Subject: Two-armed mobile robot for our handling laboratory

Hello,

Our institute studies how a robot can take over bench work that was laid out for people. For this we need a dual-arm mobile manipulator with five-finger hands. Our own technicians will build three a year and repair them here.

Each arm must carry 3 kg at its tool face, hand included, at any reach up to 750 mm from the shoulder. The elbow must be able to move while the hand stays still, and staff will teach the arms by leading them by hand. The tool face is ISO 9409-1-50-4-M6. The hands must close round odd shapes within 2 s and keep their hold if the power fails.

The shoulders should start about 1.1 m above the floor and rise by at least 200 mm with both hands loaded. The robot must travel in any direction and turn on the spot, at 0.4 m/s or more, on level smooth floors. It must not tip there in any pose. Without its arms it has to park in a bay 950 mm square, and our goods hoist takes 200 kg.

It carries equipment that we have chosen: two arm controllers (355 x 420 x 89 mm, 7 kg, 48 V and 600 W each), a computer (355 x 330 x 140 mm, 400 W) and a depth camera (90 x 25 x 25 mm) that must see both hands at work.

Power comes through a trailing lead, 230 V and 2.5 kW at most. Use is indoors, IP20. The stop must be category 1 to IEC 60204-1. The arms must not fall when the power goes, and a person who is caught must be freed without power.

We have a general machine shop with welding, sheet work and printing. Regional suppliers mould, forge, cast, extrude, coat and populate circuit boards for us in small lots.

Kind regards,
Head of laboratory workshop

**Design reasoning**

## What the loads come to

An arm is worst off when it is stretched out level. From shoulder to tool face it measures 858 mm: 327 + 393 + 138, the straight lines between its joints. The load asks 3 x 9.81 x 0.858 = 25 N m, and an object in the palm about 3 more. The links beyond the shoulder, about 13 kg at 0.42 m, add 54. The shoulder must hold about 82 N m.

The lift carries two arms, their loads and the chest, about 60 kg or 590 N. I size the base for 150 kg.

## Four choices that set the layout

| Problem | Chosen | Rejected | Why it loses |
|---|---|---|---|
| Shoulders at 1.1 m | Arms foot to foot on an upright plate, first axis level | Arms standing on the chest deck | The deck is at 1,009; 333 more puts the shoulder at 1,342 |
| Travel in any direction | Four driven balls, four motors | Four steered wheels | Eight motors, and the wheels must swivel before the base can go sideways |
| Lifting 590 N | Ball screw 16 x 5 | Trapezoidal screw, same lead | At an efficiency of 0.35 the 1.27 N m motor gives 560 N, too little if the balancing springs fail |
| Closing five fingers | One motor, one tendon | A motor for each finger | Five motors, brakes and drivers in a palm 98 mm wide, and the control must find the shape that one tendon finds by itself |

Foot to foot, both arms share four tapped M8 holes in a 30 mm plate. Each foot's screws use 12 mm of thread, so they do not meet.

Two controllers and the computer stand in a cage of 35 mm slotted profile, 560 x 595 mm. The lift column stands in its front half, and the supplies lie on a rear rack.

## One belt for two balls

Two points of a rigid base always have the same speed along the line that joins them. So one belt can drive both balls on a side, if it runs along that line. The side belts therefore lie 7° off the centre line. Front and rear belts move the base sideways, and opposite belts turn it.

At 230 rpm a 44 mm roller gives 230/60 x π x 44 = 530 mm/s. A motor's 7 N m at 22 mm is 318 N. Sprung plungers press each ball on its rollers with 320 N. At a friction of 0.5 two rollers pass 320 N, so they slip before the motor reaches its peak. Three ball transfer units above each ball carry the weight, and the rollers carry none of it.

## A lift that does not lean

Two 30 mm hollow shafts run in two housed bushes each, 107 mm apart. With both arms forward, the arms' moment, their 50 mm offset and the screw's push 75 mm behind the shafts make about 210 N m: 210 / (2 x 0.107) = 980 N a bush, against 1,570.

The motor gives 1.27 x 2π x 0.9 / 0.005 = 1,400 N. Two constant-force springs take 260 N off the 590, so the screw normally holds about 330. Travel is 246 mm.

## Fourteen joints from two drives

Placing a hand takes six axes. The seventh lets the elbow move by itself. Each joint is a cartridge that slides into the bores of two links: motor, strain wave gear, crossed roller bearing, torque sensor, brake, encoders and board. A technician can change it whole.

| | A1 to A4 | A5 to A7 |
|---|---|---|
| Needed at full load | 82 N m | about 9 N m |
| Motor x ratio x efficiency | 0.75 x 160 x 0.75 = 90 N m | 0.25 x 100 x 0.75 = 19 N m |
| Rated | 87 N m | 12 N m |
| Brake slips at | 160 N m | 35 N m |

One size throughout would put 100 mm seats and their weight at the wrist. A5 has the small drive in housings that fit the 100 mm bores.

The output bearing takes tilt and thrust. The spoked torque ring passes only torque to the link, so it can feel a guiding hand. Six radial M4 screws hold a large seat: 160 / (0.05 x 6) = 533 N each when the brake slips.

The brake drops a pin between four teeth on the rotor. The shoulder joint sinks by at most 90/160 = 0.56°, or 8 mm at the tool face. The wheel slips between linings, so a stop at speed does not break the gear.

## A hand that finds the shape

One tendon runs out and back through all five fingers over ball-bearing sheaves, and slides only at the thumb's root. Both its ends wind on the spool, where each keeps one turn when the hand is open. A finger that is stopped leaves its share to the others. The pull is 1 / (2 x 0.0079) = 63 N a strand. Closing takes 800° at 480°/s = 1.7 s. Elastic cords reopen the fingers, and a brake on the motor keeps the grip.

## How three a year are made

| Pieces | Material | Process | What it asks |
|---|---|---|---|
| Base plates | 5052-H32, 6 mm | Laser | Tapped and countersunk holes drilled afterwards |
| Cage, column, chest, rack | 6063-T6 profile | Sawn | Square ends, slot nuts |
| Arm foot, links, wrist bracket | A356 | Sand cast, bored | 2 mm stock on seats and faces |
| Gear and motor housings, end shields | 6061-T6 | Turned | Round sections, drilled in a jig |
| Bearing drums, torque rings, retainers | 7075-T6 | Turned, drilled | The same; the rings' windows are milled |
| Rotor shafts | Stainless 303 | Turned | Flats milled |
| Drive rollers and axles | 42CrMo4 | Turned, blackened | Press seats |
| Caps, covers, palms, fingers | PA12 | Nylon powder printing | Threaded inserts for screws that are undone |
| Arm plate | 6061-T6, 30 mm | Milled | Threads in its edges |

The links are hollow and their necks bend, so a cutter cannot reach inside. Casting gives that room with 4 mm walls. Moulding tools for the covers would serve only a few pieces a year.

Motors, gears, bearings, screw, guide shafts, balls, belts, springs and supplies are bought.

## Cables and the stop

48 V and the data bus run from board to board through steel tubes in the joints, bored 14 and 12 mm. The hands' cables lie outside, in straps. Loops behind the chest follow the lift, and glands on the deck take the pull of the trailing lead.

The stop button makes arms, lift and base brake by motor. After 0.5 s a relay cuts the drives' power and the brakes fall in. Choppers take up the braking energy of arms and base, and a resistor in its amplifier that of the lift.

## Building and mending

1. Fit the lower deck with its balls, motors and belts.
2. Build the lift drive on the bench, so that the screw is pressed into a bare bearing unit. Lower it into the upper deck before the cage rails go on. Then put in the computer and the controllers, whose screws come from below.
3. Join the decks, set the plungers, then tension the belts.
4. Erect column, chest and rack, then add cartridge and link in turn, drawing the harness through.
5. Fit hands and outside cables; test earth and stop.

With the power off, a hooked rod through 6 mm holes frees the brakes of A1 to A4. A 13 mm spanner, passed in over the drive supply, turns the lift screw by a hexagon above the nut's reach. A knife through the slot in a hand's cover cuts the tendon on its spool; the hand then needs a new one. Rod, spanner and knife must be kept with the robot; the model has no holder for them yet.

## Check against the brief

| Target | Verdict |
|---|---|
| 3 kg at 750 mm | Not yet shown: 82 of 87 N m at 858 mm leaves 6%, and the links' 13 kg is an estimate. At 750 mm with only the wrist bent it is still up to 22 + 3 + 54 = 79. The links must be weighed, and made lighter if the sum then passes 87 |
| Elbow free, arms led by hand | Elbow met, by the seventh axis; feel of the guiding to be tested |
| Tool face | Met: ISO 9409-1-50-4-M6 |
| Hands close in 2 s, keep hold | Hold met: brake holds 2 N m against 1. Closing takes 1.7 s unloaded; against the cords and round objects it has to be timed |
| Shoulder 1.1 m, 200 mm up | Met: 1,103 to 1,349 mm |
| 0.4 m/s, any direction | Met with the arms drawn in: 0.53 m/s. With the arms out: 0.4 m/s, since tipping limits the speed; to be tested |
| No tipping | Standing: to be tested; estimated to tip at a slope of about 10°, which equals braking at 9.81 x tan 10° = 1.7 m/s². In travel: missed, since a power failure locks the side belts, and 2 x 320 / 150 = 4.3 m/s² can start it tipping. To fall over, its centre of gravity, with the lift raised about (60 x 1.3 + 90 x 0.4) / 150 = 0.76 m up, must rise by 0.76 x (1 / cos 10° - 1) = 12 mm. Its speed can raise it by v² / 2g: 14 mm at 0.53 m/s, 8 mm at 0.4. With the arms out the control therefore holds the base to 0.4 m/s, to be tested before first use |
| 950 mm bay | Met: 784 x about 830 mm |
| 200 kg hoist | Met: the pieces add up to about 149 kg, over my budget of 130 |
| Equipment carried, camera view | Equipment met; the camera looks 35° down, its view of both hands to be tested |
| 230 V, 2.5 kW | In travel met by a rule in the control, since all drives at once would peak at about 4 kW: arms and lift stand on their brakes while the base drives. With the base standing it is open: 2.24 kW / 0.9 = 2.5 leaves nothing if the efficiency is below the assumed 0.9. The rule must also hold the lift while the arms draw their full 1.2 kW: 1.84 / 0.9 = 2.0. In travel the base takes 28 A x 48 V = 1.34 kW, the computer 0.4 and the 24 V supply 0.24: 1.98 / 0.9 = 2.2, which leaves 0.3 for the arms' boards |
| IP20 | To be tested |
| Category 1 stop, arms stay up | Met in layout; stopping to be tested |
| Freeing a person | Arms: by the releases of A1 to A4, to be tested. Hands: their brakes would keep the grip, so a slot 8 mm wide bares both grooves of the spool, 6.8 mm across. The tendon lies 42 - 24 - 8.3 = 10 mm under it; once both ends are cut nothing pulls, and the cords open the fingers. To be tested. Lift: its brake holds 1.3 N m and raising 330 N takes 0.3, so a 150 mm spanner needs 1.6 / 0.15 = 11 N and moves the chest 5 mm a turn. To be tested. Base: missed, its brakes have no release by hand. Before the robot is handed over they need one that is pulled from the deck's edge. The type of brake, the run of four pulls past belts and balls, and the force that then pushes the base against its gears have to be worked out; the model lacks this release |
| Three a year | Met: no moulding tools needed |

Weak spots that stay open:
- Joint angles are limited by the control alone; there are no solid stops. Each joint needs one just outside its range before release, since a fault in the control could otherwise twist off the harness.
- The base depends on clean balls for its grip. How often they must be cleaned has to come from a braking test on dusty balls.
- One torn tendon disables a whole hand, and the cords then open it and drop the load. The tendon must be changed before it wears through, at an interval that an endurance test has to give before the hands carry loads near people.
- Belt and plunger forces bend the lower plate, which is why the belts are set last. How far it bends must be worked out; if the rollers lose their pressure, the plate has to be thicker.

design.py (build123d, millimetres) builds the pieces and their assembly, and ends with product, the parts list, where each made piece names the folder of its shop programs. Its other words: bodies: what moves as one, the first standing still; joins: how the copies of a body hold; joints: a tree, each at 0 in the pose drawn; stops: copies that meet at the end of a range; couples: gears, screws, belts and cables; rolls: how it runs on the floor; springs: their two ends; cables: drawn only; order: each copy with the way it comes from, and how far; show: about six seconds of the product at work; along: threaded on before the wire is fixed; yearly: how many are made in a year; spec: the ratings, loads, sizes and flows of such a product; drives: what moves each axis; tools: tool points with their payload. Part 1 of 6:

FILE: design.py
"""Dual-arm mobile manipulator: two seven-axis arms with soft hands, on a lift, over a ball-drive base."""

import cmath
import math
from functools import cache, partial
from typing import NamedTuple

from build123d import *


# ---------------------------------------------------------------- sizes: screws
PITCH = {2.5: 0.45, 3: 0.5, 4: 0.7, 5: 0.8, 6: 1, 8: 1.25, 16: 1.5, 20: 1.5, 24: 1.5}  # M16, M20 and M24 are fine threads
CLEAR = {2.5: 2.9, 3: 3.4, 4: 4.5, 5: 5.5, 6: 6.6, 8: 9}
CAP_HEAD = {2.5: 4.5, 3: 5.5, 4: 7, 5: 8.5, 6: 10, 8: 13}
HEX_KEY = {2.5: 2, 3: 2.5, 4: 3, 5: 4, 6: 5, 8: 6}
SUNK_HEAD, BUTTON_HEAD = 2.24, 1.9  # times the thread, ISO 10642 and ISO 7380
INSERT = (4, 4)  # heat-set M3 insert: its hole, its length
SLIP, SNUG, TIGHT = 0.05, 0.02, 0.02  # off a spigot's diameter; off one that centres a gear or a link (H6/g6); onto a pressed shaft's
FLAT, DRIVE_FLAT = 0.5, 1  # depth of a shaft's flat; of one that drives the base or the lift through a D-bore
SET_SCREW = (5, 6)

# ---------------------------------------------------------------- sizes: arm
SHOULDER_HEIGHT, UPPER_ARM, FOREARM, ELBOW_OFFSET, WRIST_OFFSET, FLANGE_REACH = 333, 316, 384, 82.5, 88, 107
ARM_POSE = {"left": (144, 63, -113, -126, -36, 181, 6), "right": (-142.5, 65.5, 112, -129, 27, 182, 0)}
ARM_RANGE = ((-166, 166), (-101, 101), (-166, 166), (-176, -4), (-166, 166), (-1, 215), (-166, 166))
TUBE_R, WRIST_R, SEAM = 55, 44, 0.4  # each link ends SEAM short of its joint's plane
WALL, STOCK, SEAT_LAND = 4, 2, 3  # cast wall, machining stock, and the cast ring behind a seat
FOOT_HEIGHT = 140
SHOULDER_LENGTH = SHOULDER_HEIGHT - FOOT_HEIGHT
ELBOW_LENGTH = UPPER_ARM - SHOULDER_LENGTH
FOREARM_LENGTH = FOREARM - ELBOW_LENGTH
A6_SEAM, A7_SEAM = 13, 51
TUBE_SCREWS, BARREL_SCREWS, WRIST_SCREWS = (30, 90, 150, 210, 270, 330), (60, 90, 150, 240, 270, 300), (60, 180, 300)  # on a barrel they keep clear of both links' necks
SCREW_SUNK = 0.6
KEY_PIN, KEY_OUT, KEY_SLOT, KEY_ANGLE = (4, 6), 1.5, (4.1, 2.8, 1.6), 140  # a pin clocks each cartridge in a slot of its link: width, depth, corner
FOOT_SKIN_SCREWS = [((30, 0, 22), (1, s, 0)) for s in (-1, 1)] + [((5, 0, 83), (1, 1.4 * s, 0)) for s in (-1, 1)]  # from a point inside, this way out
FOREARM_SKIN_SCREWS = [(at, (s, 0, 0)) for at in ((0, 22, 96), (0, 69, 160)) for s in (-1, 1)]
UNLOCK_D, ELBOW_UNLOCK, SHOULDER_UNLOCK = 6, (20, 75), 32  # holes for the tool that frees a brake: height and angle on an elbow cap, radius on a shoulder cap
# Sections of the cast links: centre x, y, z; turn about y; lean about x; half width; half depth; fullness.
FOOT_ROWS = [(-35, 0, 4, 0, 0, 104, 74, 3.2), (-33, 0, 50, 0, 0, 98, 72, 3), (-28, 0, 80, 0, 0, 89, 69, 2.7), (-13, 0, 96, 0, 0, 71, 63, 2.2),
             (-1, 0, 105, 0, 0, 56, 55.5, 2), (0, 0, 114, 0, 0, 55, 55, 2), (0, 0, 146, 0, 0, 55, 55, 2)]
SHOULDER_ROWS = [(0, 0, -6, 0, 0, 55, 55, 2), (0, 0, 30, 0, 0, 55, 55, 2), (0, 0, 66, 0, 0, 55, 55, 2), (0, 3, 84, 0, 0, 54, 53, 2), (0, 12, 97, 0, 0, 53, 46, 2),
                 (0, 27, 108, 0, 0, 51, 35, 2.1), (0, 40, 123, 0, 0, 49, 33, 2.2), (0, 51, 144, 0, 0, 46, 42, 2.2), (0, 54, 168, 0, 0, 42, 45, 2.2), (0, 54, 193, 0, 0, 36, 44, 2.2)]
ELBOW_ROWS = [(0, 0, -6, 0, 0, 55, 55, 2), (0, 0, 24, 0, 0, 55, 55, 2), (0, 0, 50, 0, 0, 55, 55, 2), (1, 1, 68, 10, 0, 54, 54, 2), (8, 9, 85, 27, 0, 49, 48, 2),
              (27, 25, 98, 48, 0, 40, 34, 2.2), (52, 32, 109, 58, 0, 35, 28, 2.4), (82.5, 32, 123, 60, 0, 34, 27, 2.4)]
FOREARM_ROWS = [(0, 0, -6, 0, 0, 55, 55, 2), (0, 0, 25, 0, 0, 55, 55, 2), (0, 0, 52, 0, 0, 55, 55, 2), (0, 4, 76, 0, 0, 52, 53, 2), (0, 16, 94, 0, 0, 49, 48, 2),
                (0, 42, 107, 0, 0, 44, 33, 2.1), (0, 61, 124, 0, 0, 38, 22, 2.3), (0, 69, 150, 0, 0, 32, 16.5, 2.7), (0, 69, 182, 0, 0, 29, 16, 2.8), (0, 69, 220, 0, 0, 31, 16, 2.8), (0, 68, 261, 0, 0, 33, 15, 2.8)]
SHOULDER_BARREL = [(55, -60), (55, -20), (55, 15), (54.6, 45), (53, 68), (49, 92), (44.5, 110), (38, 130)]  # radius, distance from the seam
SHOULDER_END, SHOULDER_MOUTH, SHOULDER_DOME, SHOULDER_SCREW_AT = 110, 76, 6, 5
ELBOW_END, ELBOW_NECK, ELBOW_SCOOP = 62, 30, 58  # the neck leaves the barrel at ELBOW_NECK degrees; the other link turns in the scoop
ELBOW_CAP = [(0, 55, 62, 11), (4, 55, 59, 11), (16, 52, 36, 22), (34, 42, 8, 36)]  # height, radius, nose centre, nose radius
ELBOW_LIP = (53, 64, 13, 2)  # the rim that flares out round a cap's nose: radius, nose centre, nose radius, thickness
FOREARM_END, FOREARM_CAP = 86, [(0, 46.7, 52, 18), (11, 44.5, 38, 20), (21, 39.5, 24, 22), (30, 32, 10, 24)]
FOREARM_SKIRT, FOREARM_STRIP = 30, (80, 132, 202)  # depth at the tip; the strip's y, and its z from and to
CAP_WALL, CAP_DOME, CAP_SCREWS, CAP_SCREW_AT = 2.4, 7, (115, 245), 8
FOOT_PLATE = (-154, 72, 95, 8, 25)  # back, front, half width, thickness, corner
FOOT_BOLTS = [(x, y) for x in (-120, 20) for y in (-85, 85)]
FOOT_SOCKET, SOCKET_THREAD = 30, 20  # the arm's socket: height over the foot's face, and thread
RING_WIDTH, COVER_TOP, COVER_WALL, COVER_FLOOR, COVER_NOSE, COVER_SCREWS = 23, 36, 3, 4, (70, 30), ((43, -24), (45, -12))
WRIST_BARREL, KEYPAD_D = [(44, 20), (44, 45), (44, 70), (43, 92), (39, 114), (31, 131)], 50  # radius, distance from the seam
WRIST_CAP = [(0, 44, 60, 20), (8, 40, 54, 19), (18, 27, 34, 16)]
DRUM_END, FLANGE_PLATE, DRUM_SCREW_R, DRUM_BORE, DRUM_PORT = 81, 5, 40, 72, 76
FLANGE_D, FLANGE_PILOT, FLANGE_CIRCLE, FLANGE_PIN = 63, 31.5, 50, 6  # ISO 9409-1-50-4-M6
GRIP_ROWS = [(30, 29, 56, 86), (62, 25, 57, 85), (82, 24, 57, 85), (98, 19, 60, 83)]  # reach, half width, z from and to
GRIP_SCREWS, BUTTON = (-10.5, 10.5), (76, 71, 24, 16)  # the button's x and z, length and width
BUTTON_LEAD_Z, LEAD_HOLE, LEAD_BORE = 67, 7, 6  # the way of the buttons' plug, 5 x 2.8
PORT_THREAD, PORT_PITCH = 8, 1  # the flange socket's fine thread, IEC 61076-2-104
KEYPAD_LOOP = (22, 98, 118)  # 200 mm of spare lead under the wrist cover: radius, and distance from the seam, from and to
STRAP_AT, STRAP_WIDTH, STRAP_THICK, NECK_STRAP = (42, 28), 22, 2.5, (57, 36, 101)  # the last: where its loop is


class Drive(NamedTuple):
    """A joint cartridge. z = 0 is the front of its output bearing; the output looks along +z."""
    name: str  # goes with the seat
    works: str  # goes with gear and motor
    seat: float  # bore of the two links
    depth: float
    screw_at: float  # radial screws, from the seam
    key_at: float
    angles: tuple
    seam: float
    bearing: tuple  # crossed rollers: bore, outside, width
    clamp: tuple  # the screws on each of its rings: first angle, count, length
    sensor: tuple  # torque ring: hub diameter, width and thickness of a spoke, thickness of the rim
    spline: tuple  # circular spline: outside, width, bolt circle, thread, length of its screws
    cup: tuple  # flexspline: pitch circle, length
    boss: tuple  # its boss: outside, bore, bolt circle, thread, thickness, screws, their length
    stator: tuple  # outside, stack, end winding, bore
    rotor_bore: float
    tube: tuple  # cable tube: outside, bore
    ties: tuple  # the motor's tie screws: radius, length
    brake: tuple  # N m at which its wheel slips, N of the spring
    size: int
    ratio: int
    torque: float
    speed: float

    top = property(lambda d: d.seam + d.depth)
    land = property(lambda d: d.key_at - 3.5)  # the seats start this far from the seam
    web_z = property(lambda d: d.bearing[2] / 2 + 0.5)
    front = property(lambda d: d.web_z + d.sensor[2])
    rim_z = property(lambda d: RIM_PILOT + CLAMP_GAP + d.sensor[3])
    neck_r = property(lambda d: d.sensor[0] / 2 + 0.5)
    case_r = property(lambda d: d.ties[0] + 3)
    clamp_screws = property(lambda d: [d.clamp[0] + k * 360 / d.clamp[1] for k in range(d.clamp[1])])
    boss_screws = property(lambda d: range(0, 360, 360 // d.boss[5]))
    boss_z = property(lambda d: -d.bearing[2] - GEAR_WALL)
    spline_z = property(lambda d: d.boss_z - d.cup[1])  # rear of the circular spline
    wall_z = property(lambda d: d.spline_z - MOTOR_WALL)
    stack_z = property(lambda d: d.wall_z - 0.5 - d.stator[2])  # front of the laminations
    shield_z = property(lambda d: d.stack_z - d.stator[1] - d.stator[2] - 0.5)
    rear_z = property(lambda d: d.shield_z - SHIELD)
    board_z = property(lambda d: d.rear_z - STANDOFF)


GEAR_WALL, MOTOR_WALL, MOTOR_PILOT, HEAD_ROOM, SHIELD, SHIELD_PILOT, STANDOFF = 8, 8.5, 7, 4.5, 6, 1.3, 16
RIM_PILOT, RETAINER_PILOT, CLAMP_GAP, BEARING_SHOULDER, RUNNING_GAP = 2, 1.5, 0.2, (3, 4), 0.7  # the shoulder's height and thickness
DRUM_COLLAR = (79, 4)  # inside the forearm's bearing drum, round its radial threads: bore, and height over their axes
WINDOW_R, SIX, TIES, SPLINE_HOLES = 3.5, (0, 60, 120, 180, 240, 300), (45, 135, 225, 315), [22.5 * k for k in range(16)]
ROTOR_BEARING, BEARING_SPRING, LIP_SEAL, SHAFT_END = (20, 27, 4), (24, 26.8, 0.8, 1.5), (20, 26, 4), 19  # the spring: bore, outside, fitted, free
DISC_D, ENCODER_RING, RING_LIP, OUTPUT_RING_AT = 32, 2.5, 0.5, -13.3
# The gear's grease is shut in by the lip seal on the rotor shaft, a second one on the cable tube, and an O-ring round the torque ring's hub.
TUBE_SEAL, HUB_RING = (3, 3), (2, 1.7, 2.6, 2.2)  # the seal's height and width; the ring's cord, and its groove's depth, width and distance from the hub's end
# What sits on the rotor's tail, from the end shield back, and how thick it is.
BRAKE_STACK = {"gap": 0.4, "ring": ENCODER_RING, "lining": 0.8, "wheel": 2, "second lining": 0.8, "washer": 1, "spring": 1.2, "clip": 0.8, "end": 0.8}
BRAKE_STAR, BRAKE_PIN, LINING_D, BRAKE_SPRING_FREE, CLIP_GROOVE = (26, 4, 4), 3, 25, 2.2, 17.8  # the wheel's root circle, its teeth, their width
BOARD_D, BOARD_HOLE, BOARD_T, BOARD_SCREW_R, BOARD_SCREWS = 66, 17, 1.6, 28, (30, 150, 270)
MOTOR_PADS = (29, 4.8, 1.55)  # on the board: from the axis, pitch, hole
BUS_PLUGS, LOOM_D = (31, -10, 2.6), 2.2  # x of the ends of the plugs in and out, their height over the board; a core of 1.5 mm2, and the CAN pair
SMALL_PLUGS = {"brake": (22, 17.75, 270), "encoders": (-17.75, 12.25, 270), "gauges": (-3.5, 12, 0), "keypad": (-11, 15, 0), "buttons": (-11, 9.25, 0),
               "tool": (-23.25, 12.5, 270), "CAN in": (5.25, 12.5, 270), "CAN out": (-13.75, -10, 180)}  # on the board: x, y and turn
SOLENOID_AT, READER_AT, LEAD_AT, EAR, PEG = 60, 210, 90, (19.5, -8.5), 22
RELEASE_HEAD = (7, 41, 1.5)  # on the tail of a large brake's pin, clear of the board's edge: diameter, distance from the axis, thickness
LARGE = Drive("Large", "Large", seat=100, depth=36, screw_at=18, key_at=12.5, angles=tuple(sorted({*TUBE_SCREWS, *BARREL_SCREWS})), seam=-21,
              bearing=(50, 80, 13), clamp=(7.5, 12, 14), sensor=(38, 8, 6, 6.5), spline=(85, 10, 75, 4, 18), cup=(63.5, 32), boss=(40, 20, 30, 5, 5, 8, 16),
              stator=(70, 10, 5, 51), rotor_bore=40, tube=(15, 14), ties=(37.5, 55), brake=(1, 130), size=25, ratio=160, torque=87, speed=150)
SMALL = Drive("Small", "Small", seat=78, depth=20, screw_at=10.5, key_at=6.5, angles=WRIST_SCREWS, seam=-12,
              bearing=(35, 60, 10), clamp=(0, 9, 10), sensor=(24, 4, 4, 4), spline=(60, 6.5, 54, 3, 14), cup=(43.2, 28), boss=(27.2, 13, 19, 3, 4, 6, 10),
              stator=(50, 8, 4, 35), rotor_bore=26, tube=(13, 12), ties=(33, 30), brake=(0.35, 45), size=17, ratio=100, torque=12, speed=180)
MIDDLE = SMALL._replace(name="Forearm", seat=LARGE.seat, depth=LARGE.depth, screw_at=LARGE.screw_at, key_at=LARGE.key_at, angles=TUBE_SCREWS, seam=-17)

# ---------------------------------------------------------------- sizes: hand (z from the flange, x to the little finger, y to the back)
ADAPTER_D, ADAPTER_H, ADAPTER_SPIGOT, ADAPTER_END, HAND_SCREW_AT = 70, 20, 64, 33, 27
CUFF_D, CUFF_END, PALM_ROOT_D = 82, 37, 74
CUFF_FOLDS, CUFF_FOLD = (24.5, 29.5), (2, 1)  # where they lie; their width and depth
PALM_ROWS = [(0, 0, 34, 0, 0, 36, 36, 2), (-1, -2, 48, 0, 0, 41, 30, 2.2), (-2, -5, 68, 0, 0, 46, 24, 2.7), (-1, -3, 92, 0, 0, 49, 19, 3.2), (0, 0, 110, 0, 0, 49, 14, 3.6)]
PALM_BACK, PALM_POCKET = 12, (28, 44, 85, -9)  # half width, z from, z to, floor
BACK_ROWS = [(12, 39, 39, 124, 16), (30, 37, 40, 120, 16), (42, 30, 43, 108, 14)]  # y, half width, z from, z to, corner
BACK_WALL, BACK_SCREWS, BACK_PLUG = 2.4, ((-32.5, 66), (32.5, 66)), (-14, 58)
BACK_SLOT = (15, 99, 107)  # over the spool's grooves, for the knife that cuts the tendon to free a person: half length, z from and to
FINGER_R, TONGUE, FINGER_PIN, FINGER_PLAY, FINGER_NOTCH = 10.5, 9, 3, 0.3, 36
KNUCKLE, PHALANX, FINGERTIP = 24, 27, 28
FINGERS = {"index": (-36, 0, 128, -4), "middle": (-12, 0, 132, -1), "ring": (12, 0, 130, 2), "little": (36, 0, 122, 5), "thumb": (-60, -6, 88, -57)}  # x, y, z, splay
TENDON_Y, BAND_Y, CORD_HOLE, CORD_HUB, CORD_MOUTH, KNUCKLE_MOUTH = -6, 5.5, 2.6, 4.7, 9, 7  # band and thumb tendon leave their holes that far from a hinge
KNUCKLE_TAIL = (3, 15)  # half width and length of the stop behind a knuckle
HAND_MOTOR, HAND_MOTOR_AT, HAND_WALL = (26, 48, 20, 6), (10, 24, 93), 3  # diameter, length, screw circle, shaft
FINGER_BEND, THUMB_BEND, FINGER_CLOSE, HAND_RPM, TENDON_D = 65, 39, 0.7, 80, 0.8
# One tendon runs out and back through each finger, and both its ends are wound on the spool. A finger takes 46 mm of it and the thumb 36
SPOOL, SPOOL_GROOVES, SPOOL_TURN, SPOOL_SCREW = (18, 12.5), ((0.8, 3.8, 15), (4.6, 7.6, 15)), 800, (3, 5)  # diameter, length; z from, z to, diameter
# In palm and fingers the tendon turns on ball-bearing sheaves alone; only at the thumb's root does it slide. A segment has a pair, one for each strand
SHEAVE, SHEAVE_PLAY, SHEAVE_PIN = (7, 2.5, 6.2), 0.2, (2, 14)  # outside, width, root
GUIDE_X, GUIDE_Y, GUIDE_Z, KNUCKLE_GUIDE_Z = 3.3, -6.6, 13.5, 13
SHEAVE_R, SHEAVE_HALF = (SHEAVE[2] + TENDON_D) / 2, SHEAVE[1] / 2 + SHEAVE_PLAY  # to the tendon's middle; half the width of a sheave's slot
STRAND_Y, CHANNEL_Y, PIN_HUB, FINGER_PAD = GUIDE_Y + SHEAVE_R, (-11, -2.4), 2.6, (6, -12, 5.5)  # the pad covers the sheaves: half width, y, half length
PORT_X, SHEAVE_Z, RISER_Z = {"index": -33, "middle": -11, "ring": 10, "little": 33}, 102.8, 101.5  # each port lies inside its finger's line, so that the pull closes the splay
GALLERY, PIN_FLOOR, CRADLE = (-44, 30.4, 4.5), (5, 3.5), 8  # the slit for the palm's sheaves: x from and to, half width; a pin's reach past its sheave, and the riser's; length of the motor's cradle


# ---------------------------------------------------------------- sizes: base (x = 0 in the middle, y = 0 at the cage's front)
PLATE_T, LOWER_Z, UPPER_Z = 6, 12, 144  # undersides
DECK_Z, BAY_Z = UPPER_Z + PLATE_T, LOWER_Z + PLATE_T
UPPER_PLATE = (-112, 680, 392, 125, 10)  # front, back, half width, front corner, taper
LOWER_PLATE = (-80, 660, 380, 100, 9)
REAR_CORNER = 60
LOWER_WINDOWS = ((-200, 30, 70, 160), (-210, 210, 175, 395), (-130, 130, 415, 470), (-170, 170, 535, 630))  # for weight, air and reach
UPPER_WINDOWS = ((-95, 95, 115, 480), (-90, 140, 505, 575))  # under the cases
BALL_R, BALL_HOLE, FRONT_BALL, REAR_BALL = 50, 80, (298, -10), (234, 500)
ROLLER_R, ROLLER_WIDTH, ROLLER_Z, AXLE_D = 22, 16, BALL_R, 12  # the rollers touch the balls on their equators
NIP, PRESSURE_NIP, PRESSURE = 0.6, 0.8, 320  # how far a roller and the sprung plunger across from it press into a drive ball, and with how many N
ROLLER_REACH = BALL_R + ROLLER_R - NIP
BELT_PLANE = 28  # from the middle of a roller
BELT_PITCH, BELT_WIDTH, BELT_LAND, BELT_BACK, PULLEY_TEETH = 5, 15, 0.57, 1.17, 24  # HTD 5M
BELT_TOOTH = ((0.6, 1.9), (1.1, 1.6), (1.45, 1), (1.8, 0))  # half a tooth: along the belt, depth
PULLEY_R, PULLEY_FLANGE, PULLEY_HUB = PULLEY_TEETH * BELT_PITCH / math.tau, (22, 8, 9), (13, -18, 0.5)  # radius, z from and to; radius, end, depth of the recess across from it
MOTOR_Z, IDLER_AT, TOP_IDLER_Z, IDLER_R = 49, (49, 58.5), 87, 11
# The idlers stand at the slack end of their eccentric sleeves, whose throw leans toward the belt; half a turn of all three takes up 7 mm of it
IDLER_THROW, IDLER_LEAN, IDLER_FRONT = 1.5, 18, 13.1
BASE_MOTOR, BASE_MOTOR_RPM, BASE_MOTOR_TORQUE = (56, 190, 45, 12), 230, 7  # diameter, length, screw circle, shaft
MOTOR_PLATE = (64, 80, 10, -22)  # half width, height, thickness, its face from the belt
AXLE_BEARING, AXLE_BLOCK, AXLE_FORK = (12, 28, 8), (18, 18.5, 18), (9, -23.5)  # 6001; half width, half length, top over the axle; half width and floor of the roller's slot
AXLE_SCREWS, AXLE_FLOAT, AXLE_SHORT = (12, 13.5), 0.2, 0.3  # from the middle of a block's foot; the axle's end play; how far its ends stop short of their washers
SNAP_RING, SNAP_RECESS = (30.8, 1.35, 2.2), 31.5  # on a 6001-NR: diameter, and from and to the bearing's face
ROLLER_SEAT, ROLLER_PRESS, AXLE_COLLAR, AXLE_WASHER, AXLE_SHIM = 16, 0.03, (20, 1.5), (6.4, 18, 1.6), (12, 18, 1)
SPACER_BAR, BAR_FOOT, BAR_SCREW_Z, BAR_REACH = (20, 12), (30, 50), 100, 53  # the foot's width and height
PLUNGER = (24, 20, 18, 14, 0.4)  # its thread and length; its roller's diameter, width and crown
HOLDER_R, HOLDER_BORE, HOLDER_Z, HOLDER_SCREW_R, HOLDER_SCREWS, CASTOR_LEAN, CASTOR = 52, 34, 97, 42, (80, 200, 320), 26, (18, 28, 12.5, 8, 10)  # cup radius, height, ball radius, stud and its length
TIE_POST = (146, -40, 20)


class Profile(NamedTuple):
    """Slotted aluminium profile."""
    cell: float
    slot: float
    lip: float
    wide: float
    deep: float
    web: float
    thread: float  # that the core takes
    seat: float  # depth of a counterbore


P20, P35, P40 = Profile(20, 6.2, 1.8, 10, 6, 1.1, 5, 7.5), Profile(35, 8.2, 2.5, 17, 10, 1.6, 8, 13), Profile(40, 8.2, 2.5, 20, 12, 1.6, 8, 13)

# ---------------------------------------------------------------- sizes: cage and column
CAGE_HALF, CAGE_DEPTH, CAGE_TOP, HALF_CELL = 280, 595, 650, P35.cell / 2
POST_X, RAIL_Z = CAGE_HALF - HALF_CELL, CAGE_TOP - HALF_CELL
POST_Y, BRIDGE_Y = (HALF_CELL, CAGE_DEPTH - HALF_CELL), (57.5, 297.5)  # the column hangs on the two bridges
BRACKET, BRACKET_SCREW = (38, 28, 4), 28  # leg, width, thickness
PAD = (25, 360, 262, 645)  # thickness, depth, z from and to
CONTROLLER, CONTROLLER_AT, CASE_FOOT = (355, 89, 420), (-39, 56.5), (38, 16)
COMPUTER, COMPUTER_Y, REAR_CONTROLLER_X = (355, 140, 330), 400, 27
CASE_FEET, CASE_SCREWS, ARM_SOCKET_Z, CLIP_SCREW = (-148, 148), (-30, 30), 388, (-39, 408)  # on the case
COLUMN_HALF, COLUMN_Y, COLUMN_FOOT, COLUMN_TOP = 195, (BRIDGE_Y[0] + P35.cell, BRIDGE_Y[1] - P35.cell), 600, 897
COLUMN_X, HEADER_Z = COLUMN_HALF - HALF_CELL, COLUMN_TOP - HALF_CELL
GUSSET, GUSSET_T, GUSSET_SCREWS = (148, 145, 35, 40), 3, (38, 112)  # width, height, its two short edges; screws from the slots' crossing
SIDE_PLATE_Z, SIDE_PLATE_T, SIDE_SCREWS = 710, 6, (750, 845)
SHAFT_D, SHAFT_X, LIFT_Y, LIFT_RANGE = 30, 157, 175, (-2, 244)
SHAFT_BORE, SHAFT_PLUGS = 18, (24, 5)  # the shafts are hollow, with a plug in each end
BUSH, BUSH_SCREWS = (78, 72, 59.5, 30), (58, 58)  # housed ball bush 30: width, length, height, centre height
BUSH_Z = (SIDE_PLATE_Z + 4, COLUMN_TOP - 4 - BUSH[1])  # two on each shaft take the arms' moment as a couple
BUFFER, BUFFER_X, COLUMN_LID = (20, 8), 70, (75, 2, 40)  # the lift's lower stops: diameter, stud; the lids round the shafts: width, thickness, hole
PACKING_T = COLUMN_HALF - SHAFT_X - BUSH[3]
# Each balancer is a pack of thin leaves that curl to a radius of 31: 1090 MPa when drawn straight, the class of 100,000 strokes
LEAVES, LEAF_T, BALANCER_PULL = 8, 0.35, 130
DRUM_AT, DRUM_R, DRUM_CORE, STRIP, DRUM_AXLE = (66, 828), 41, 34, (50, LEAVES * LEAF_T), 16
HANGER, HANGER_SCREWS = (56, 4), (-18, 18)
SCREW_Y, SCREW_Z, SCREW_D, SCREW_LEAD = 250, 422, 16, 5
SCREW_HEX = (13, 762, 780)  # above the nut's reach, for a spanner that moves the lift without power: across flats, z from and to
SCREW_ENDS, NUT = ((12, 36), (10, 15), (10, 11)), (28, 50, 48, 10, 40, 38)  # journal, drive end, top; body, length, flange, its thickness, flats, screw circle
LIFT_RAIL_Z, SUPPORT_EARS, LIFT_MOTOR, LIFT_MOTOR_Z, LIFT_TORQUE = 402.5, 42, (60, 135, 70, 14), 340, 1.27
TOP_BLOCK, TOP_BEARING, TOP_BLOCK_SCREWS = (35, 230, 280, 20), (10, 26, 8), (-25, 25)

# ---------------------------------------------------------------- sizes: carriage and head
CHEST_HALF, CHEST_Y, CHEST_Z, CHEST_PLATE_T = 126, (42, 290), 921, 8
CHEST_TOP, BEAM_X = CHEST_Z + 2 * P40.cell, CHEST_HALF - P40.cell / 2
FLOOR_WINDOWS = ((-70, 70, 90, 126), (-70, 70, 224, 266))  # for weight
BEAM_SLOTS = (CHEST_Z + P40.cell / 2, CHEST_TOP - P40.cell / 2)
YOKE_Z, YOKE_T, YOKE_HALF, ANCHOR = BUSH_Z[0] - LIFT_RANGE[1], 15, 178, (15, 30)  # its top
CLAMP_SLIT, CLAMP = 2, (48, 12, 25, 69, 20, 36)  # half base, its thickness, half tower, height, width, screws
MAST_T, MAST = 6, (87, 22, 1203)  # half width at its foot and at its top, top
MAST_WINDOW, MAST_SCREWS, CHEST_SCREWS = ((20, 1005), (70, 1005), (36, 1104), (20, 1104)), range(1019, 1180, 40), (-68, 0, 68)
ARM_PLATE_T, ARM_Y, ARM_Z, ARM_PLATE_END = 30, 125, 1105, 280
ARM_PLATE_Z = (CHEST_TOP + CHEST_PLATE_T, 1200)
ARM_PLATE_SCREWS, ARM_PLATE_WINDOWS, WINDOW_HALF = (80, 135, 215, 265), ((72, 192), (234, 264)), 66  # from below; for weight: y from and to, half height
CHOPPER, CHOPPER_EARS, ARM_CHOPPER_Y, BASE_CHOPPER_AT = (72, 34, 15), (30, 3), 213, (140, 30)  # its screws from the middle, and the ears' thickness
HEAD, HEAD_AT, HEAD_TILT, HEAD_WALL, HEAD_SLOT = (126, 44, 80, 10), (0, -3, 1208), 35, 2.5, (80, 16, -3)
HEAD_SCREWS, CAMERA, NECK_SCREWS = ((-25, -36), (25, -36), (0, -73)), (90, 25, 25, 45), (134, 150)
CAMERA_PLUG, CAMERA_PORT = (11, 12, 22), 15  # the angled plug's body, and the hole in the head's back that it passes
RACK_X, RACK_Y, RACK_TOP, SHELF_T = 225, (280, 690), 898, 3
RACK_Z = CAGE_TOP + 2 * P20.cell
# The equipment, on the shelf but for the last two, which are on top of the rack and in the base: width, depth, height, x, y
EQUIPMENT = {"Drive supply": (295, 127, 41, -86, 432), "Power supply": (190, 55, 30, 115, 655), "Lift amplifier": (45, 135, 130, 150, 410), "Network switch": (160, 100, 28, -110, 560),
             "Safety relay": (45, 100, 100, 30, 560), "Mains box": (200, 50, 90, -90, 655), "Hand gateway": (80, 100, 28, 130, 570),
             "Fuse block": (50, 100, 100, 90, 425), "Stop button": (70, 60, 62, -130, 660), "Base amplifier": (150, 100, 35, 120, 110)}
SHELF_WINDOWS = ((-190, 20, 385, 480), (-165, -55, 528, 592))  # under the drive supply and the switch, for air and weight
# Cable saddles: x and diameter of each cable, and x of the two screws.
LANES = tuple(zip(range(44, 135, 9), (4, 7, 5, 4, 7, 5, 5, 4, 7, 4, 4)))
SADDLES = {"Harness saddle": ((*LANES, (144, 10)), (33, 157)), "Arm cable saddle": (((-110, 10),), (-124, -96))}
SADDLE, SADDLE_PINCH = (16, 14), 0.4  # width, height
# The tether's cables are gripped by glands in a bar on the upper plate: x and diameter of each; the bar's thickness and height
TETHERS, TETHER_SCREWS, TETHER_BAR, TETHER_Y, GLAND = ((-128, 8), (-152, 5), (-176, 5), (-200, 5)), (-216, -112), (12, 25), 664, 16
BASE_PLUG, BASE_PLUG_AT = (32, 16, 8), (190, 96)  # in the base amplifier's feed
# ================================================================ ways of modelling
UP, DOWN, FRONT, BACK, RIGHT = Vector(0, 0, 1), Vector(0, 0, -1), Vector(0, -1, 0), Vector(0, 1, 0), Vector(1, 0, 0)
SIDES, HERE = (-1, 1), Location()
ON_FLOOR = (Align.CENTER, Align.CENTER, Align.MIN)


class Bore(NamedTuple):
    """A drilled hole: its mouth, its way, the drill and its full depth, the thread and its depth, the countersink."""
    at: Vector
    along: Vector
    d: float
    depth: float
    tap: float = 0
    tap_depth: float = 0
    sink: float = 0
    reamed: bool = False
    flat: bool = False  # a counterbore

    pitch = property(lambda h: round(h.tap - h.d, 2))

    def seen_from(self, place):
        return self._replace(at=point(place, self.at), along=way(place, self.along))


def point(place, *at):
    return (place * Pos(Vector(*at))).position


def way(place, *along):
    return point(place, *along) - place.position


def polar(r, angle, z=0):
    return Vector(r * math.cos(math.radians(angle)), r * math.sin(math.radians(angle)), z)


def frame(at, z_dir, x_dir=None):
    return Location(Plane(Vector(at), x_dir=x_dir, z_dir=Vector(z_dir)))


def plain(at, along, d, depth, reamed=False):
    return Bore(Vector(at), Vector(along), d, depth, reamed=reamed)


def clear(at, along, m, depth, sunk=None):
    """Clearance for a screw; sunk: how far a countersunk head lies under the face."""
    return Bore(Vector(at), Vector(along), CLEAR[m], depth, sink=0 if sunk is None else SUNK_HEAD * m + 2 * sunk)


def tapped(at, along, m, depth, through=False, fine=None):
    pitch = fine or PITCH[m]
    thread = depth + 2 * pitch * through
    return Bore(Vector(at), Vector(along), m - pitch, thread + 2 * pitch, m, thread)


def insert_hole(at, along, depth=8):
    return plain(at, along, INSERT[0], depth)


def drill(holes):
    """Takes the holes out of the part that is being built."""
    cutters = []
    for h in holes:
        r, mouth = h.d / 2, (h.tap or h.d) / 2
        steps = [(h.sink / 2 + 0.5, -0.5), (mouth, h.sink / 2 - mouth)] if h.sink else [(mouth, -0.5 * (mouth > 1))]
        steps += [(mouth, h.tap_depth), (r, h.tap_depth)] if h.tap else []
        cutters.append(frame(h.at, h.along) * Solid.revolve(half_section([(0, steps[0][1]), *steps, (r, h.depth), (0, h.depth + 0.6 * r * (not h.flat))]), 360, Axis.Z))
    add(cutters, mode=Mode.SUBTRACT)


def chamfered(corners):
    """A closed outline of (a, b) or (a, b, chamfer) corners, as plain points."""
    points = []
    for k, (a, b, *cut) in enumerate(corners):
        for c, d, *_ in (corners[k - 1], corners[(k + 1) % len(corners)])[:2 if cut else 1]:
            share = cut[0] / math.dist((a, b), (c, d)) if cut else 0
            points.append((a + (c - a) * share, b + (d - b) * share))
    return points


def half_section(corners):
    """The face that a turned piece is revolved from; corners are radius, z and chamfer."""
    return Face(Wire.make_polygon([(r, 0, z) for r, z in chamfered(corners)]))


def ring_section(bore, outside, z0, z1, edge=0):
    cut = (edge,) if edge else ()
    return [(bore / 2, z0, *cut), (outside / 2, z0, *cut), (outside / 2, z1, *cut), (bore / 2, z1, *cut)]


def turned(corners, holes=(), grooves=(), flats=(), bore_grooves=()):
    """grooves, outside or in the bore: z from, z to, diameter. flats: z from, z to, x."""
    reach = max(r for r, *_ in corners) + 1
    with BuildPart() as piece:
        revolve(half_section(corners), Axis.Z)
        for z0, z1, d in grooves:
            revolve(half_section(ring_section(d, 2 * reach, z0, z1)), Axis.Z, mode=Mode.SUBTRACT)
        for z0, z1, d in bore_grooves:
            add(rod(Location(), d / 2, z0, z1), mode=Mode.SUBTRACT)
        for z0, z1, x in flats:
            add(block(x, reach, -reach, reach, z0, z1), mode=Mode.SUBTRACT)
        if holes:
            drill(holes)
    return piece.part


def rod(place, r, z0, z1):
    return place * Solid.make_cylinder(r, z1 - z0, Plane.XY.offset(z0))


def block(x0, x1, y0, y1, z0, z1):
    return Solid.make_box(abs(x1 - x0), abs(y1 - y0), abs(z1 - z0), Plane((min(x0, x1), min(y0, y1), min(z0, z1))))


def vase(rows, place=Location()):
    """A solid of revolution whose flank flows through (radius, z) rows."""
    flank = [Vector(r, 0, z) for r, z in rows]
    ends = Wire.make_polygon([flank[-1], (0, 0, rows[-1][1]), (0, 0, rows[0][1]), flank[0]], close=False)
    return place * Solid.revolve(Face(Wire([Edge.make_spline(flank), *ends.edges()])), 360, Axis.Z)


def dome(r, z, height):
    """A shallow spherical cap over z."""
    ball = (r * r + height * height) / (2 * height)
    half = math.asin(r / ball) / 2
    arc = Edge.make_three_point_arc((r, 0, z), (ball * math.sin(half), 0, z + height - ball * (1 - math.cos(half))), (0, 0, z + height))
    return Solid.revolve(Face(Wire([arc, *Wire.make_polygon([(0, 0, z + height), (0, 0, z), (r, 0, z)], close=False).edges()])), 360, Axis.Z)


def teardrop(z, r, nose_at, nose_r):
    """A circle drawn out along x into a round nose."""
    angle = math.degrees(math.acos((r - nose_r) / nose_at))
    big, small = (lambda a: polar(r, a, z)), (lambda a: polar(nose_r, a, z) + Vector(nose_at, 0, 0))
    return Face(Wire([Edge.make_three_point_arc(big(angle), big(180), big(-angle)), Edge.make_line(big(-angle), small(-angle)),
                      Edge.make_three_point_arc(small(-angle), small(0), small(angle)), Edge.make_line(small(angle), big(angle))]))


def rounded_outline(corners):
    """A flat face from (x, y, radius) corners."""
    face = Face(Wire.make_polygon([(x, y, 0) for x, y, _ in corners]))
    for x, y, radius in corners:
        if radius:
            face = face.fillet_2d(radius, [min(face.vertices(), key=lambda v: math.dist((v.X, v.Y), (x, y)))])
    return face if face.normal_at().Z > 0 else -face


def rounded_box(x0, x1, y0, y1, radius):
    return rounded_outline([(x0, y0, radius), (x1, y0, radius), (x1, y1, radius), (x0, y1, radius)])


def eased(rows, count):
    """Rows at even steps, on curves that pass through the given ones and never overshoot them."""
    steps = [math.dist(a, b) for a, b in zip(rows, rows[1:])]
    rates = [[(v - u) / h for u, v in zip(a, b)] for a, b, h in zip(rows, rows[1:], steps)]
    slopes = [rates[0], *([2 * p * q / (p + q) if p * q > 0 else 0 for p, q in zip(a, b)] for a, b in zip(rates, rates[1:])), rates[-1]]
    out = []
    for i in range(count):
        s, k = i * sum(steps) / (count - 1), 0
        while k < len(steps) - 1 and s > steps[k]:
            s, k = s - steps[k], k + 1
        t, h = s / steps[k], steps[k]
        out.append([(1 + 2 * t) * (1 - t) ** 2 * a + t * (1 - t) ** 2 * h * p + t * t * (3 - 2 * t) * b + t * t * (t - 1) * h * q
                    for a, b, p, q in zip(rows[k], rows[k + 1], slopes[k], slopes[k + 1])])
    return out


def limb(rows, wall=0, count=20, around=16):
    """A smooth solid through oval sections; with a wall, the room inside it."""
    grid = []
    for x, y, z, turn, lean, a, b, full in eased(rows, count):
        place, swell = Pos(x, y, z) * Rot(0, turn, 0) * Rot(-lean, 0, 0), lambda v: math.copysign(abs(round(v, 9)) ** (2 / full), v)
        grid.append([point(place, a * swell(math.sin(t)), b * swell(math.cos(t)), 0) for t in (k * math.tau / around for k in range(around))])
    wires = []
    for i, ring in enumerate(grid):
        square = (ring[0] - ring[around // 2]).cross(ring[-around // 4] - ring[around // 4])  # the end sections stay flat
        onward = [grid[i + 1][k] - grid[i - 1][k] if 0 < i < count - 1 else square for k in range(around)]
        points = [p - onward[k].cross(ring[(k + 1) % around] - ring[k - 1]).normalized() * wall for k, p in enumerate(ring)]
        wires.append(Wire([Edge.make_spline(points, periodic=True, parameters=list(range(around + 1)))]))
    return Solid.make_loft(wires)


def blended(neck, barrel, radius):
    """A lofted neck that runs into a barrel, with a fillet all round."""
    joined = neck.fuse(barrel).solid()
    on_barrel = [e for f in joined.faces() if f.geom_type in (GeomType.CYLINDER, GeomType.REVOLUTION) for e in f.edges()]
    return joined.fillet(radius, [e for f in joined.faces().filter_by(GeomType.BSPLINE) for e in f.edges() if any(e.is_same(o) for o in on_barrel)])


# ================================================================ standard parts
def make_screw(standard, m, length):
    r, tip, key = m / 2, 0.1 * m, HEX_KEY[m]
    if standard == "ISO4762":
        head, top = [(r, 0), (CAP_HEAD[m] / 2, 0), (CAP_HEAD[m] / 2, m, 0.1 * m)], m
    elif standard == "ISO7380":
        head, top, key = [(r, 0), (BUTTON_HEAD * r, 0), (BUTTON_HEAD * r, 0.1 * m), (1.5 * r, 0.36 * m), (0.85 * r, 0.55 * m)], 0.55 * m, 0.8 * key
    else:
        head, top, key = [(r, r - SUNK_HEAD * r), (SUNK_HEAD * r, 0)], 0, 0.8 * key
    with BuildPart() as screw:
        revolve(half_section([(0, -length), (r, -length, tip), *head, (0, top)]), Axis.Z)
        with BuildSketch(Plane.XY.offset(top)):
            RegularPolygon(key / 2, 6, major_radius=False)
        extrude(amount=-0.42 * m, mode=Mode.SUBTRACT)
    return screw.part


def make_pin(d, length):
    return turned([(0, 0), (d / 2, 0, 0.1 * d), (d / 2, length, 0.1 * d), (0, length)])


def seat_for(bearing):
    """The bore that holds an outer ring: N7."""
    return bearing[1] - TIGHT


def make_bearing_ring(sizes, outer, snap_ring=None):
    bore, outside, width = sizes
    mid, ridge, gap = (bore + outside) / 4, (outside - bore) / 10, 0.03 * outer
    track = [(mid + gap, width), (mid + gap, width / 2 + ridge), (mid + gap + ridge, width / 2), (mid + gap, width / 2 - ridge), (mid + gap, 0)]
    r = (outside if outer else bore) / 2
    d, z0, z1 = snap_ring or (0, 0, 0)
    collar = [(r, z0), (d / 2, z0), (d / 2, z1), (r, z1)] if snap_ring and outer else []
    return turned([(r, 0, 0.3), *collar, (r, width, 0.3), *track])


# ================================================================ joint cartridge
# The driven link hangs on the bearing drum, which turns on the gear housing's neck. The torque ring joins that drum to the flexspline, and so passes torque alone.
def link_holes(d, side, through=False):
    """For the screws and the key pin of a link; side is 1 for the driven link and -1 for the driving one."""
    r, thread = d.seat / 2, (d.seat - d.bearing[1]) / 2 if through else 6.7
    return [*(tapped(polar(r, side * a, d.seam + side * d.screw_at), -polar(1, side * a), 4, thread, through) for a in d.angles),
            plain(polar(r, side * KEY_ANGLE, d.seam + side * d.key_at), -polar(1, side * KEY_ANGLE), KEY_PIN[0], KEY_PIN[1] - KEY_OUT, True)]


def retainer_circle(d):
    return (d.neck_r + d.bearing[0] / 2) / 2


def rim_circle(d):
    return d.bearing[1] / 2 + 3


def ties_pass_spline(d):
    return d.ties[0] == d.spline[2] / 2


def spline_screws(d):
    """The holes that the motor's tie screws leave free; in a wrist joint every second one."""
    angles = [a for a in SPLINE_HOLES if a not in TIES] if ties_pass_spline(d) else SPLINE_HOLES[1::2]
    return [clear(polar(d.spline[2] / 2, a, d.spline_z), UP, d.spline[3], d.spline[1]) for a in angles]


def flange_r(d):
    return max(d.case_r, d.spline[0] / 2 + 2.5)


def gear_housing_section(d):
    (bore, outside, width), (spline, teeth, *_), (rise, shoulder) = d.bearing, d.spline, BEARING_SHOULDER
    seat, end, start, band = (d.seat - SNUG) / 2, d.spline_z - MOTOR_PILOT, d.seam - d.land, d.seam - d.depth
    tip, room, nose, behind = -RETAINER_PILOT - CLAMP_GAP, d.cup[0] / 2 + 1.25, outside / 2 - rise - RUNNING_GAP, -width - shoulder - RUNNING_GAP
    waist = [(nose, behind), (room + 5.5, behind, 0.5), (room + 5.5, start)] if behind - start > 1 else [(nose, start)]
    tail = [(seat, end, 0.5)] if band == end else [(seat, band, 0.5), (flange_r(d), band), (flange_r(d), end, 0.3)]
    return [(d.neck_r, tip, 0.2), (bore / 2, tip, 0.3), (bore / 2, -width), (bore / 2 + rise, -width), (bore / 2 + rise, -width - RUNNING_GAP), (nose, -width - RUNNING_GAP, 0.5),
            *waist, (seat, start, 0.3), *tail, (spline / 2, end, 0.5), (spline / 2, d.spline_z + teeth), (room, d.spline_z + teeth), (room, d.boss_z + RUNNING_GAP, 2), (d.neck_r, d.boss_z + RUNNING_GAP)]


def gear_housing_grooves(d):
    """For weight."""
    return {LARGE: [(-54, -43, 91)], MIDDLE: [(-50, -39, 72)], SMALL: [(-43, -33, 65)]}[d]


def hub_ring_groove(d):
    _, depth, width, start = HUB_RING
    return d.boss_z + start, d.boss_z + start + width, d.sensor[0] + 2 * depth


def gear_housing_holes(d):
    _, teeth, _, m, length = d.spline
    tie_z, tip = d.spline_z + (teeth if ties_pass_spline(d) else -MOTOR_PILOT), -RETAINER_PILOT - CLAMP_GAP
    return [*(tapped((h.at.X, h.at.Y, tip), DOWN, 3, d.clamp[2] - h.at.Z + tip + 1) for h in retainer_holes(d)),
            *(tapped(h.at + UP * teeth, UP, m, length - teeth + 1.2) for h in spline_screws(d)),
            *(tapped(polar(d.ties[0], a, tie_z), UP, 3, d.rear_z + d.ties[1] - tie_z + 1) for a in TIES), *link_holes(d, -1)]


def make_gear_housing(d):
    """Holds the circular spline, carries the output bearing on its neck, and sits in the bore of the driving link."""
    return turned(gear_housing_section(d), gear_housing_holes(d), gear_housing_grooves(d), bore_grooves=[hub_ring_groove(d)])


def retainer_section(d):
    bore, _, width = d.bearing
    pilot, outside, recess, floor = (bore - SLIP) / 2, bore / 2 + BEARING_SHOULDER[0], retainer_circle(d) + 3, width / 2 - 3
    return [(d.neck_r, -RETAINER_PILOT), (pilot, -RETAINER_PILOT, 0.3), (pilot, 0), (outside, 0, 0.2), (outside, width / 2, 0.3), (recess, width / 2, 0.3), (recess, floor), (d.neck_r, floor)]


def retainer_holes(d):
    return [plain(polar(retainer_circle(d), a, d.bearing[2] / 2 - 3), DOWN, 3.2, d.bearing[2] / 2) for a in d.clamp_screws]


def make_retainer(d):
    """Clamps the output bearing's inner ring; it stops CLAMP_GAP short of the neck."""
    return turned(retainer_section(d), retainer_holes(d))


def bearing_drum_section(d):
    (_, outside, width), (rise, shoulder) = d.bearing, BEARING_SHOULDER
    r, seat, lip, start = outside / 2, (d.seat - SNUG) / 2, d.seat / 2 - 2, d.seam + d.land
    collar, crest = DRUM_COLLAR[0] / 2, d.seam + d.screw_at + DRUM_COLLAR[1]
    floor = [(lip, crest), (collar, crest, 0.3), (collar, RIM_PILOT)] if d is MIDDLE else [(lip, RIM_PILOT)]
    return [(r - rise, -width - shoulder, 0.3), (r + 4, -width - shoulder, 1), (r + 4, start), (seat, start, 0.3), (seat, d.top, 0.5), (lip, d.top, 0.2),
            *floor, (r, RIM_PILOT, 0.3), (r, -width), (r - rise, -width)]

def bearing_drum_holes(d):
    return [*(tapped(polar(rim_circle(d), a, RIM_PILOT), DOWN, 3, d.clamp[2] - d.rim_z + RIM_PILOT + 1) for a in d.clamp_screws), *link_holes(d, 1, d is SMALL)]


def make_bearing_drum(d):
    """Holds the output bearing's outer ring, and sits in the bore of the driven link."""
    return turned(bearing_drum_section(d), bearing_drum_holes(d))


def torque_ring_section(d):
    """The flexspline is centred by its bore: on a spigot, or in a wrist joint on the ground cable tube."""
    hub, spigot, under, tube, pilot = d.sensor[0] / 2, (d.bearing[1] - SNUG) / 2, RIM_PILOT + CLAMP_GAP, (d.tube[0] - SNUG - TIGHT) / 2, (d.boss[1] - SNUG) / 2
    rear = [(tube, d.boss_z - 3, 0.3), (pilot, d.boss_z - 3, 0.5), (pilot, d.boss_z)] if d.boss[1] > d.tube[0] else [(tube, d.boss_z, 0.3)]
    rim, crown = rim_circle(d) + 3.3, rim_circle(d) - 3.2
    return [*rear, (hub, d.boss_z, 0.5), (hub, 0), (spigot, 0, 0.3), (spigot, under), (rim, under, 0.3), (rim, d.rim_z, 0.3), (crown, d.rim_z), (crown, d.front, 0.5),
            (d.tube[1] / 2, d.front, 1), (d.tube[1] / 2, d.web_z), (tube, d.web_z)]


def torque_ring_recess(d):
    """Room for the retainer: its two diameters."""
    return d.sensor[0], d.bearing[1] - 8


def torque_windows(d):
    """The windows between the spokes that carry the gauges."""
    inner, outer = torque_ring_recess(d)
    with BuildSketch() as window:
        Circle(outer / 2 - 2)
        Circle(inner / 2 + 1, mode=Mode.SUBTRACT)
        with Locations((d.sensor[1], 0)):
            Polygon((0, 0), tuple(polar(80, -30))[:2], tuple(polar(80, 30))[:2], align=None, mode=Mode.INTERSECT)
        fillet([v for v in window.vertices() if abs(v.Y) > 1], WINDOW_R)
    return [Rot(0, 0, a) * window.face() for a in SIX]


def rim_holes(d):
    return [clear(polar(rim_circle(d), a, d.rim_z), DOWN, 3, d.sensor[3] + 0.1) for a in d.clamp_screws]


def torque_ring_holes(d):
    _, _, bolts, m, thick, _, length = d.boss
    return [*(tapped(polar(bolts / 2, a, d.boss_z), UP, m, length - thick + 1.3) for a in d.boss_screws), *rim_holes(d)]


def make_torque_ring(d):
    """Spoked torque sensor. Its rim clamps the output bearing's outer ring, and stops CLAMP_GAP short of the drum."""
    with BuildPart() as ring:
        revolve(half_section(torque_ring_section(d)), Axis.Z)
        revolve(half_section(ring_section(*torque_ring_recess(d), 0, d.web_z)), Axis.Z, mode=Mode.SUBTRACT)
        extrude(torque_windows(d), amount=d.front, both=True, mode=Mode.SUBTRACT)
        drill(torque_ring_holes(d))
    return ring.part


def motor_housing_section(d):
    pilot, stator, end, seat = (d.spline[0] - SNUG) / 2, d.stator[0] / 2, d.shield_z - SHIELD_PILOT, (ROTOR_BEARING[1] + SNUG) / 2
    seal_end, step, flange, boss = d.wall_z + ROTOR_BEARING[2], d.spline_z - HEAD_ROOM, d.spline_z - MOTOR_PILOT, LIP_SEAL[1] / 2 + 4
    collar = [(flange_r(d), flange - 3, 0.3), (d.case_r, flange - 3)] * (flange_r(d) > d.case_r)
    return [(LIP_SEAL[1] / 2, d.spline_z - 0.5, 0.3), (boss, d.spline_z - 0.5, 0.5), (boss, step), (pilot, step, 0.5), (pilot, flange), (flange_r(d), flange, 0.3), *collar, (d.case_r, end, 0.3),
            (stator + TIGHT, end, 0.5), (stator + TIGHT, d.stack_z), (stator - 1.4, d.stack_z), (stator - 1.4, d.wall_z), (seat, d.wall_z, 0.3),
            (seat, seal_end), (LIP_SEAL[1] / 2, seal_end)]


def motor_housing_grooves(d):
    """For weight."""
    return [] if ties_pass_spline(d) else [(d.shield_z + 3, d.wall_z - 3, d.stator[0] + 8)]


def motor_housing_holes(d):
    end = d.shield_z - SHIELD_PILOT
    return [plain(polar(d.ties[0], a, end), UP, 3.3, d.spline_z - HEAD_ROOM - end + 0.5) for a in TIES]


def make_motor_housing(d):
    return turned(motor_housing_section(d), motor_housing_holes(d), motor_housing_grooves(d))


def end_shield_section(d):
    """The rear bearing slides in its seat, against a wave spring."""
    pilot, seat, floor = (d.stator[0] + SNUG) / 2, (ROTOR_BEARING[1] + SNUG) / 2, d.shield_z - ROTOR_BEARING[2] - BEARING_SPRING[2]
    return [(seat, d.shield_z, 0.3), (pilot, d.shield_z, 0.3), (pilot, d.shield_z - SHIELD_PILOT), (d.case_r, d.shield_z - SHIELD_PILOT), (d.case_r, d.rear_z, 0.3),
            (BEARING_SPRING[0] / 2, d.rear_z), (BEARING_SPRING[0] / 2, floor), (seat, floor)]


def lead_hole(d):
    return polar((d.stator[0] + d.stator[3]) / 4 - 1, LEAD_AT, d.rear_z)


def end_shield_holes(d):
    units = [Pos(0, 0, d.rear_z) * Rot(0, 0, a) for a in (SOLENOID_AT, READER_AT)]
    return [*(clear(polar(d.ties[0], a, d.rear_z), UP, 3, SHIELD + 1) for a in TIES),
            *(tapped(polar(BOARD_SCREW_R, a, d.rear_z), UP, 3, SHIELD, True) for a in BOARD_SCREWS),
            *(tapped(point(unit, *EAR), UP, 3, SHIELD, True) for unit in units),
            *(plain(point(unit, PEG, 0), UP, 2.1, SHIELD + 1) for unit in units), plain(lead_hole(d), UP, 5, SHIELD + 1)]


def make_end_shield(d):
    return turned(end_shield_section(d), end_shield_holes(d))


def tail_z(what):
    """From the end shield to the rear face of a member of BRAKE_STACK."""
    return -sum(list(BRAKE_STACK.values())[:list(BRAKE_STACK).index(what) + 1])


def rotor_shaft_section(d):
    end, journal, seat = (SHAFT_END - SNUG) / 2, (ROTOR_BEARING[0] + 0.01) / 2, (d.rotor_bore - 0.04) / 2
    front, back, collar = d.stack_z + 2, d.stack_z - d.stator[1] - 2, ROTOR_BEARING[0] / 2 + 1.2
    nose, tail, bore, shoulder = d.spline_z + d.spline[1] - 0.5, d.rear_z + tail_z("end"), d.tube[0] / 2 + 0.4, d.rear_z + tail_z("gap")
    return [(bore, nose), (end, nose, 0.4), (end, d.spline_z), (journal, d.spline_z, 0.2), (journal, d.wall_z), (collar, d.wall_z), (collar, front), (seat, front, 0.4),
            (seat, back), (seat + 1.5, back), (seat + 1.5, back - 1.5), (collar, back - 1.5), (collar, d.shield_z), (journal, d.shield_z),
            (journal, shoulder, 0.2), (end, shoulder), (end, tail, 0.3), (bore, tail)]


def rotor_shaft_grooves(d):
    return [(d.stack_z - d.stator[1] + 1, d.stack_z - 1, ROTOR_BEARING[0] + 2.4)] if d is LARGE else []


def clip_groove(d):
    return d.rear_z + tail_z("clip"), d.rear_z + tail_z("spring"), CLIP_GROOVE


def rotor_shaft_flats(d):
    """They drive the wave generator, and the two faces that the brake wheel rubs on."""
    x = (SHAFT_END - SLIP) / 2 - FLAT
    return [(d.spline_z, d.spline_z + d.spline[1], x), (d.rear_z + tail_z("end") - 0.5, d.rear_z + tail_z("gap"), x)]


def make_rotor_shaft(d):
    return turned(rotor_shaft_section(d), (), [*rotor_shaft_grooves(d), clip_groove(d)], rotor_shaft_flats(d))


def flatted_bore(d=SHAFT_END, flat=FLAT):
    """A D-bore; its flat lies on +x."""
    with BuildSketch() as bore:
        Circle(d / 2)
        with Locations((d / 2 - flat, 0)):
            Rectangle(d, d, align=(Align.MIN, Align.CENTER), mode=Mode.SUBTRACT)
    return bore.face()


def cable_tube_section(d):
    return ring_section(d.tube[1], d.tube[0] - SNUG, d.rear_z + OUTPUT_RING_AT + RING_LIP, d.web_z)


def make_cable_tube(d):
    """Ground, and pressed into the torque ring's hub up to a shoulder: guards the harness and carries the output encoder's ring."""
    return turned(cable_tube_section(d))


def brake_wheel_face():
    root, teeth, width = BRAKE_STAR
    with BuildSketch() as wheel:
        Circle(root / 2)
        with PolarLocations(root / 2, teeth, start_angle=SOLENOID_AT + 180 / teeth):
            Rectangle(DISC_D - root - 0.3, width)
        fillet([v for v in wheel.vertices() if abs(Vector(v).length - root / 2) < 0.01 and abs(v.Y) > 0.01], 0.5)
        Circle(SHAFT_END / 2 + 0.1, mode=Mode.SUBTRACT)
    return wheel.face()


def make_brake_wheel():
    """When the power goes, the solenoid's pin drops between its teeth and stops it; the rotor then slips to rest against the two linings."""
    with BuildPart() as wheel:
        extrude(brake_wheel_face(), BRAKE_STACK["wheel"], dir=UP)
    return wheel.part


def brake_washer_face():
    return opened(disc(0, 0, LINING_D), flatted_bore(SHAFT_END + 0.2))


def make_brake_washer():
    """Turns with the shaft, and carries the second lining."""
    with BuildPart() as washer:
        extrude(brake_washer_face(), BRAKE_STACK["washer"], dir=UP)
    return washer.part


def make_snap_ring():
    with BuildPart() as ring:
        revolve(half_section(ring_section(CLIP_GROOVE, SHAFT_END + 4, 0, BRAKE_STACK["clip"])), Axis.Z)
        add(block(0, SHAFT_END, -1, 1, 0, BRAKE_STACK["clip"]), mode=Mode.SUBTRACT)
    return ring.part


def make_driver_board():
    with BuildPart() as board:
        Cylinder(BOARD_D / 2, BOARD_T, align=ON_FLOOR)
        Hole(BOARD_HOLE / 2)
        with Locations(*(polar(BOARD_SCREW_R, -a) for a in BOARD_SCREWS)):
            Hole(1.6)
        with Locations(polar(MOTOR_PADS[0], -LEAD_AT)), GridLocations(MOTOR_PADS[1], 1, 3, 1):
            Hole(MOTOR_PADS[2] / 2)
    return board.part


def plug_pin(d, name, along=0):
    """Where a lead ends, in the cartridge's frame; along: from the middle of the plug's row of pins."""
    x, y, turn = SMALL_PLUGS[name]
    return point(Pos(0, 0, d.board_z) * Rot(180, 0, 0) * Pos(x, y) * Rot(0, 0, turn), along, -1.3, BOARD_T)


def make_circular_spline(d):
    outside, width, bolts, m, _ = d.spline
    return turned(ring_section(d.cup[0] + 0.1, outside - SNUG, d.spline_z, d.spline_z + width, 0.4),
                  [clear(polar(bolts / 2, a, d.spline_z), UP, m, width + 1) for a in SPLINE_HOLES])


def boss_holes(d):
    _, _, bolts, m, thick, *_ = d.boss
    return [clear(polar(bolts / 2, a, d.boss_z - thick), UP, m, thick + 1) for a in d.boss_screws]


def make_flexspline(d):
    r, skin, (boss, bore, _, _, thick, *_) = d.cup[0] / 2 - 0.2, 0.7, d.boss
    floor = d.boss_z - 0.8
    return turned([(bore / 2, d.boss_z), (boss / 2, d.boss_z), (boss / 2, floor), (r, floor, 2), (r, d.spline_z), (r - skin, d.spline_z), (r - skin, floor - skin, 1.6),
                   (boss / 2, floor - skin), (boss / 2, d.boss_z - thick), (bore / 2, d.boss_z - thick)], boss_holes(d))


def tube_seal(d):
    """Bore, outside, width, and the z of its back, just in front of the rotor shaft's nose."""
    return d.tube[0], d.tube[0] + 2 * TUBE_SEAL[0], TUBE_SEAL[1], d.spline_z + d.spline[1] - 0.3


def make_wave_generator(d):
    """Its hub carries the seal on the cable tube."""
    r, front, race, (_, seat, width, z) = d.cup[0] / 2 - 1, d.spline_z + d.spline[1] - 0.5, 0.07 * d.cup[0], tube_seal(d)
    hub = [(seat / 2 + 2, front), (seat / 2 + 2, z + width, 0.3), (seat / 2, z + width, 0.3), (seat / 2, z), (0, z)]
    with BuildPart() as plug:
        revolve(half_section([(0, d.spline_z), (r, d.spline_z), (r, front), (r - 1.2, front), (r - 1.2, front - 2), (r - 1.2 - race, front - 2), (r - 1.2 - race, front), *hub]), Axis.Z)
        extrude(flatted_bore(), -d.spline_z, dir=DOWN, mode=Mode.SUBTRACT)
    return plug.part
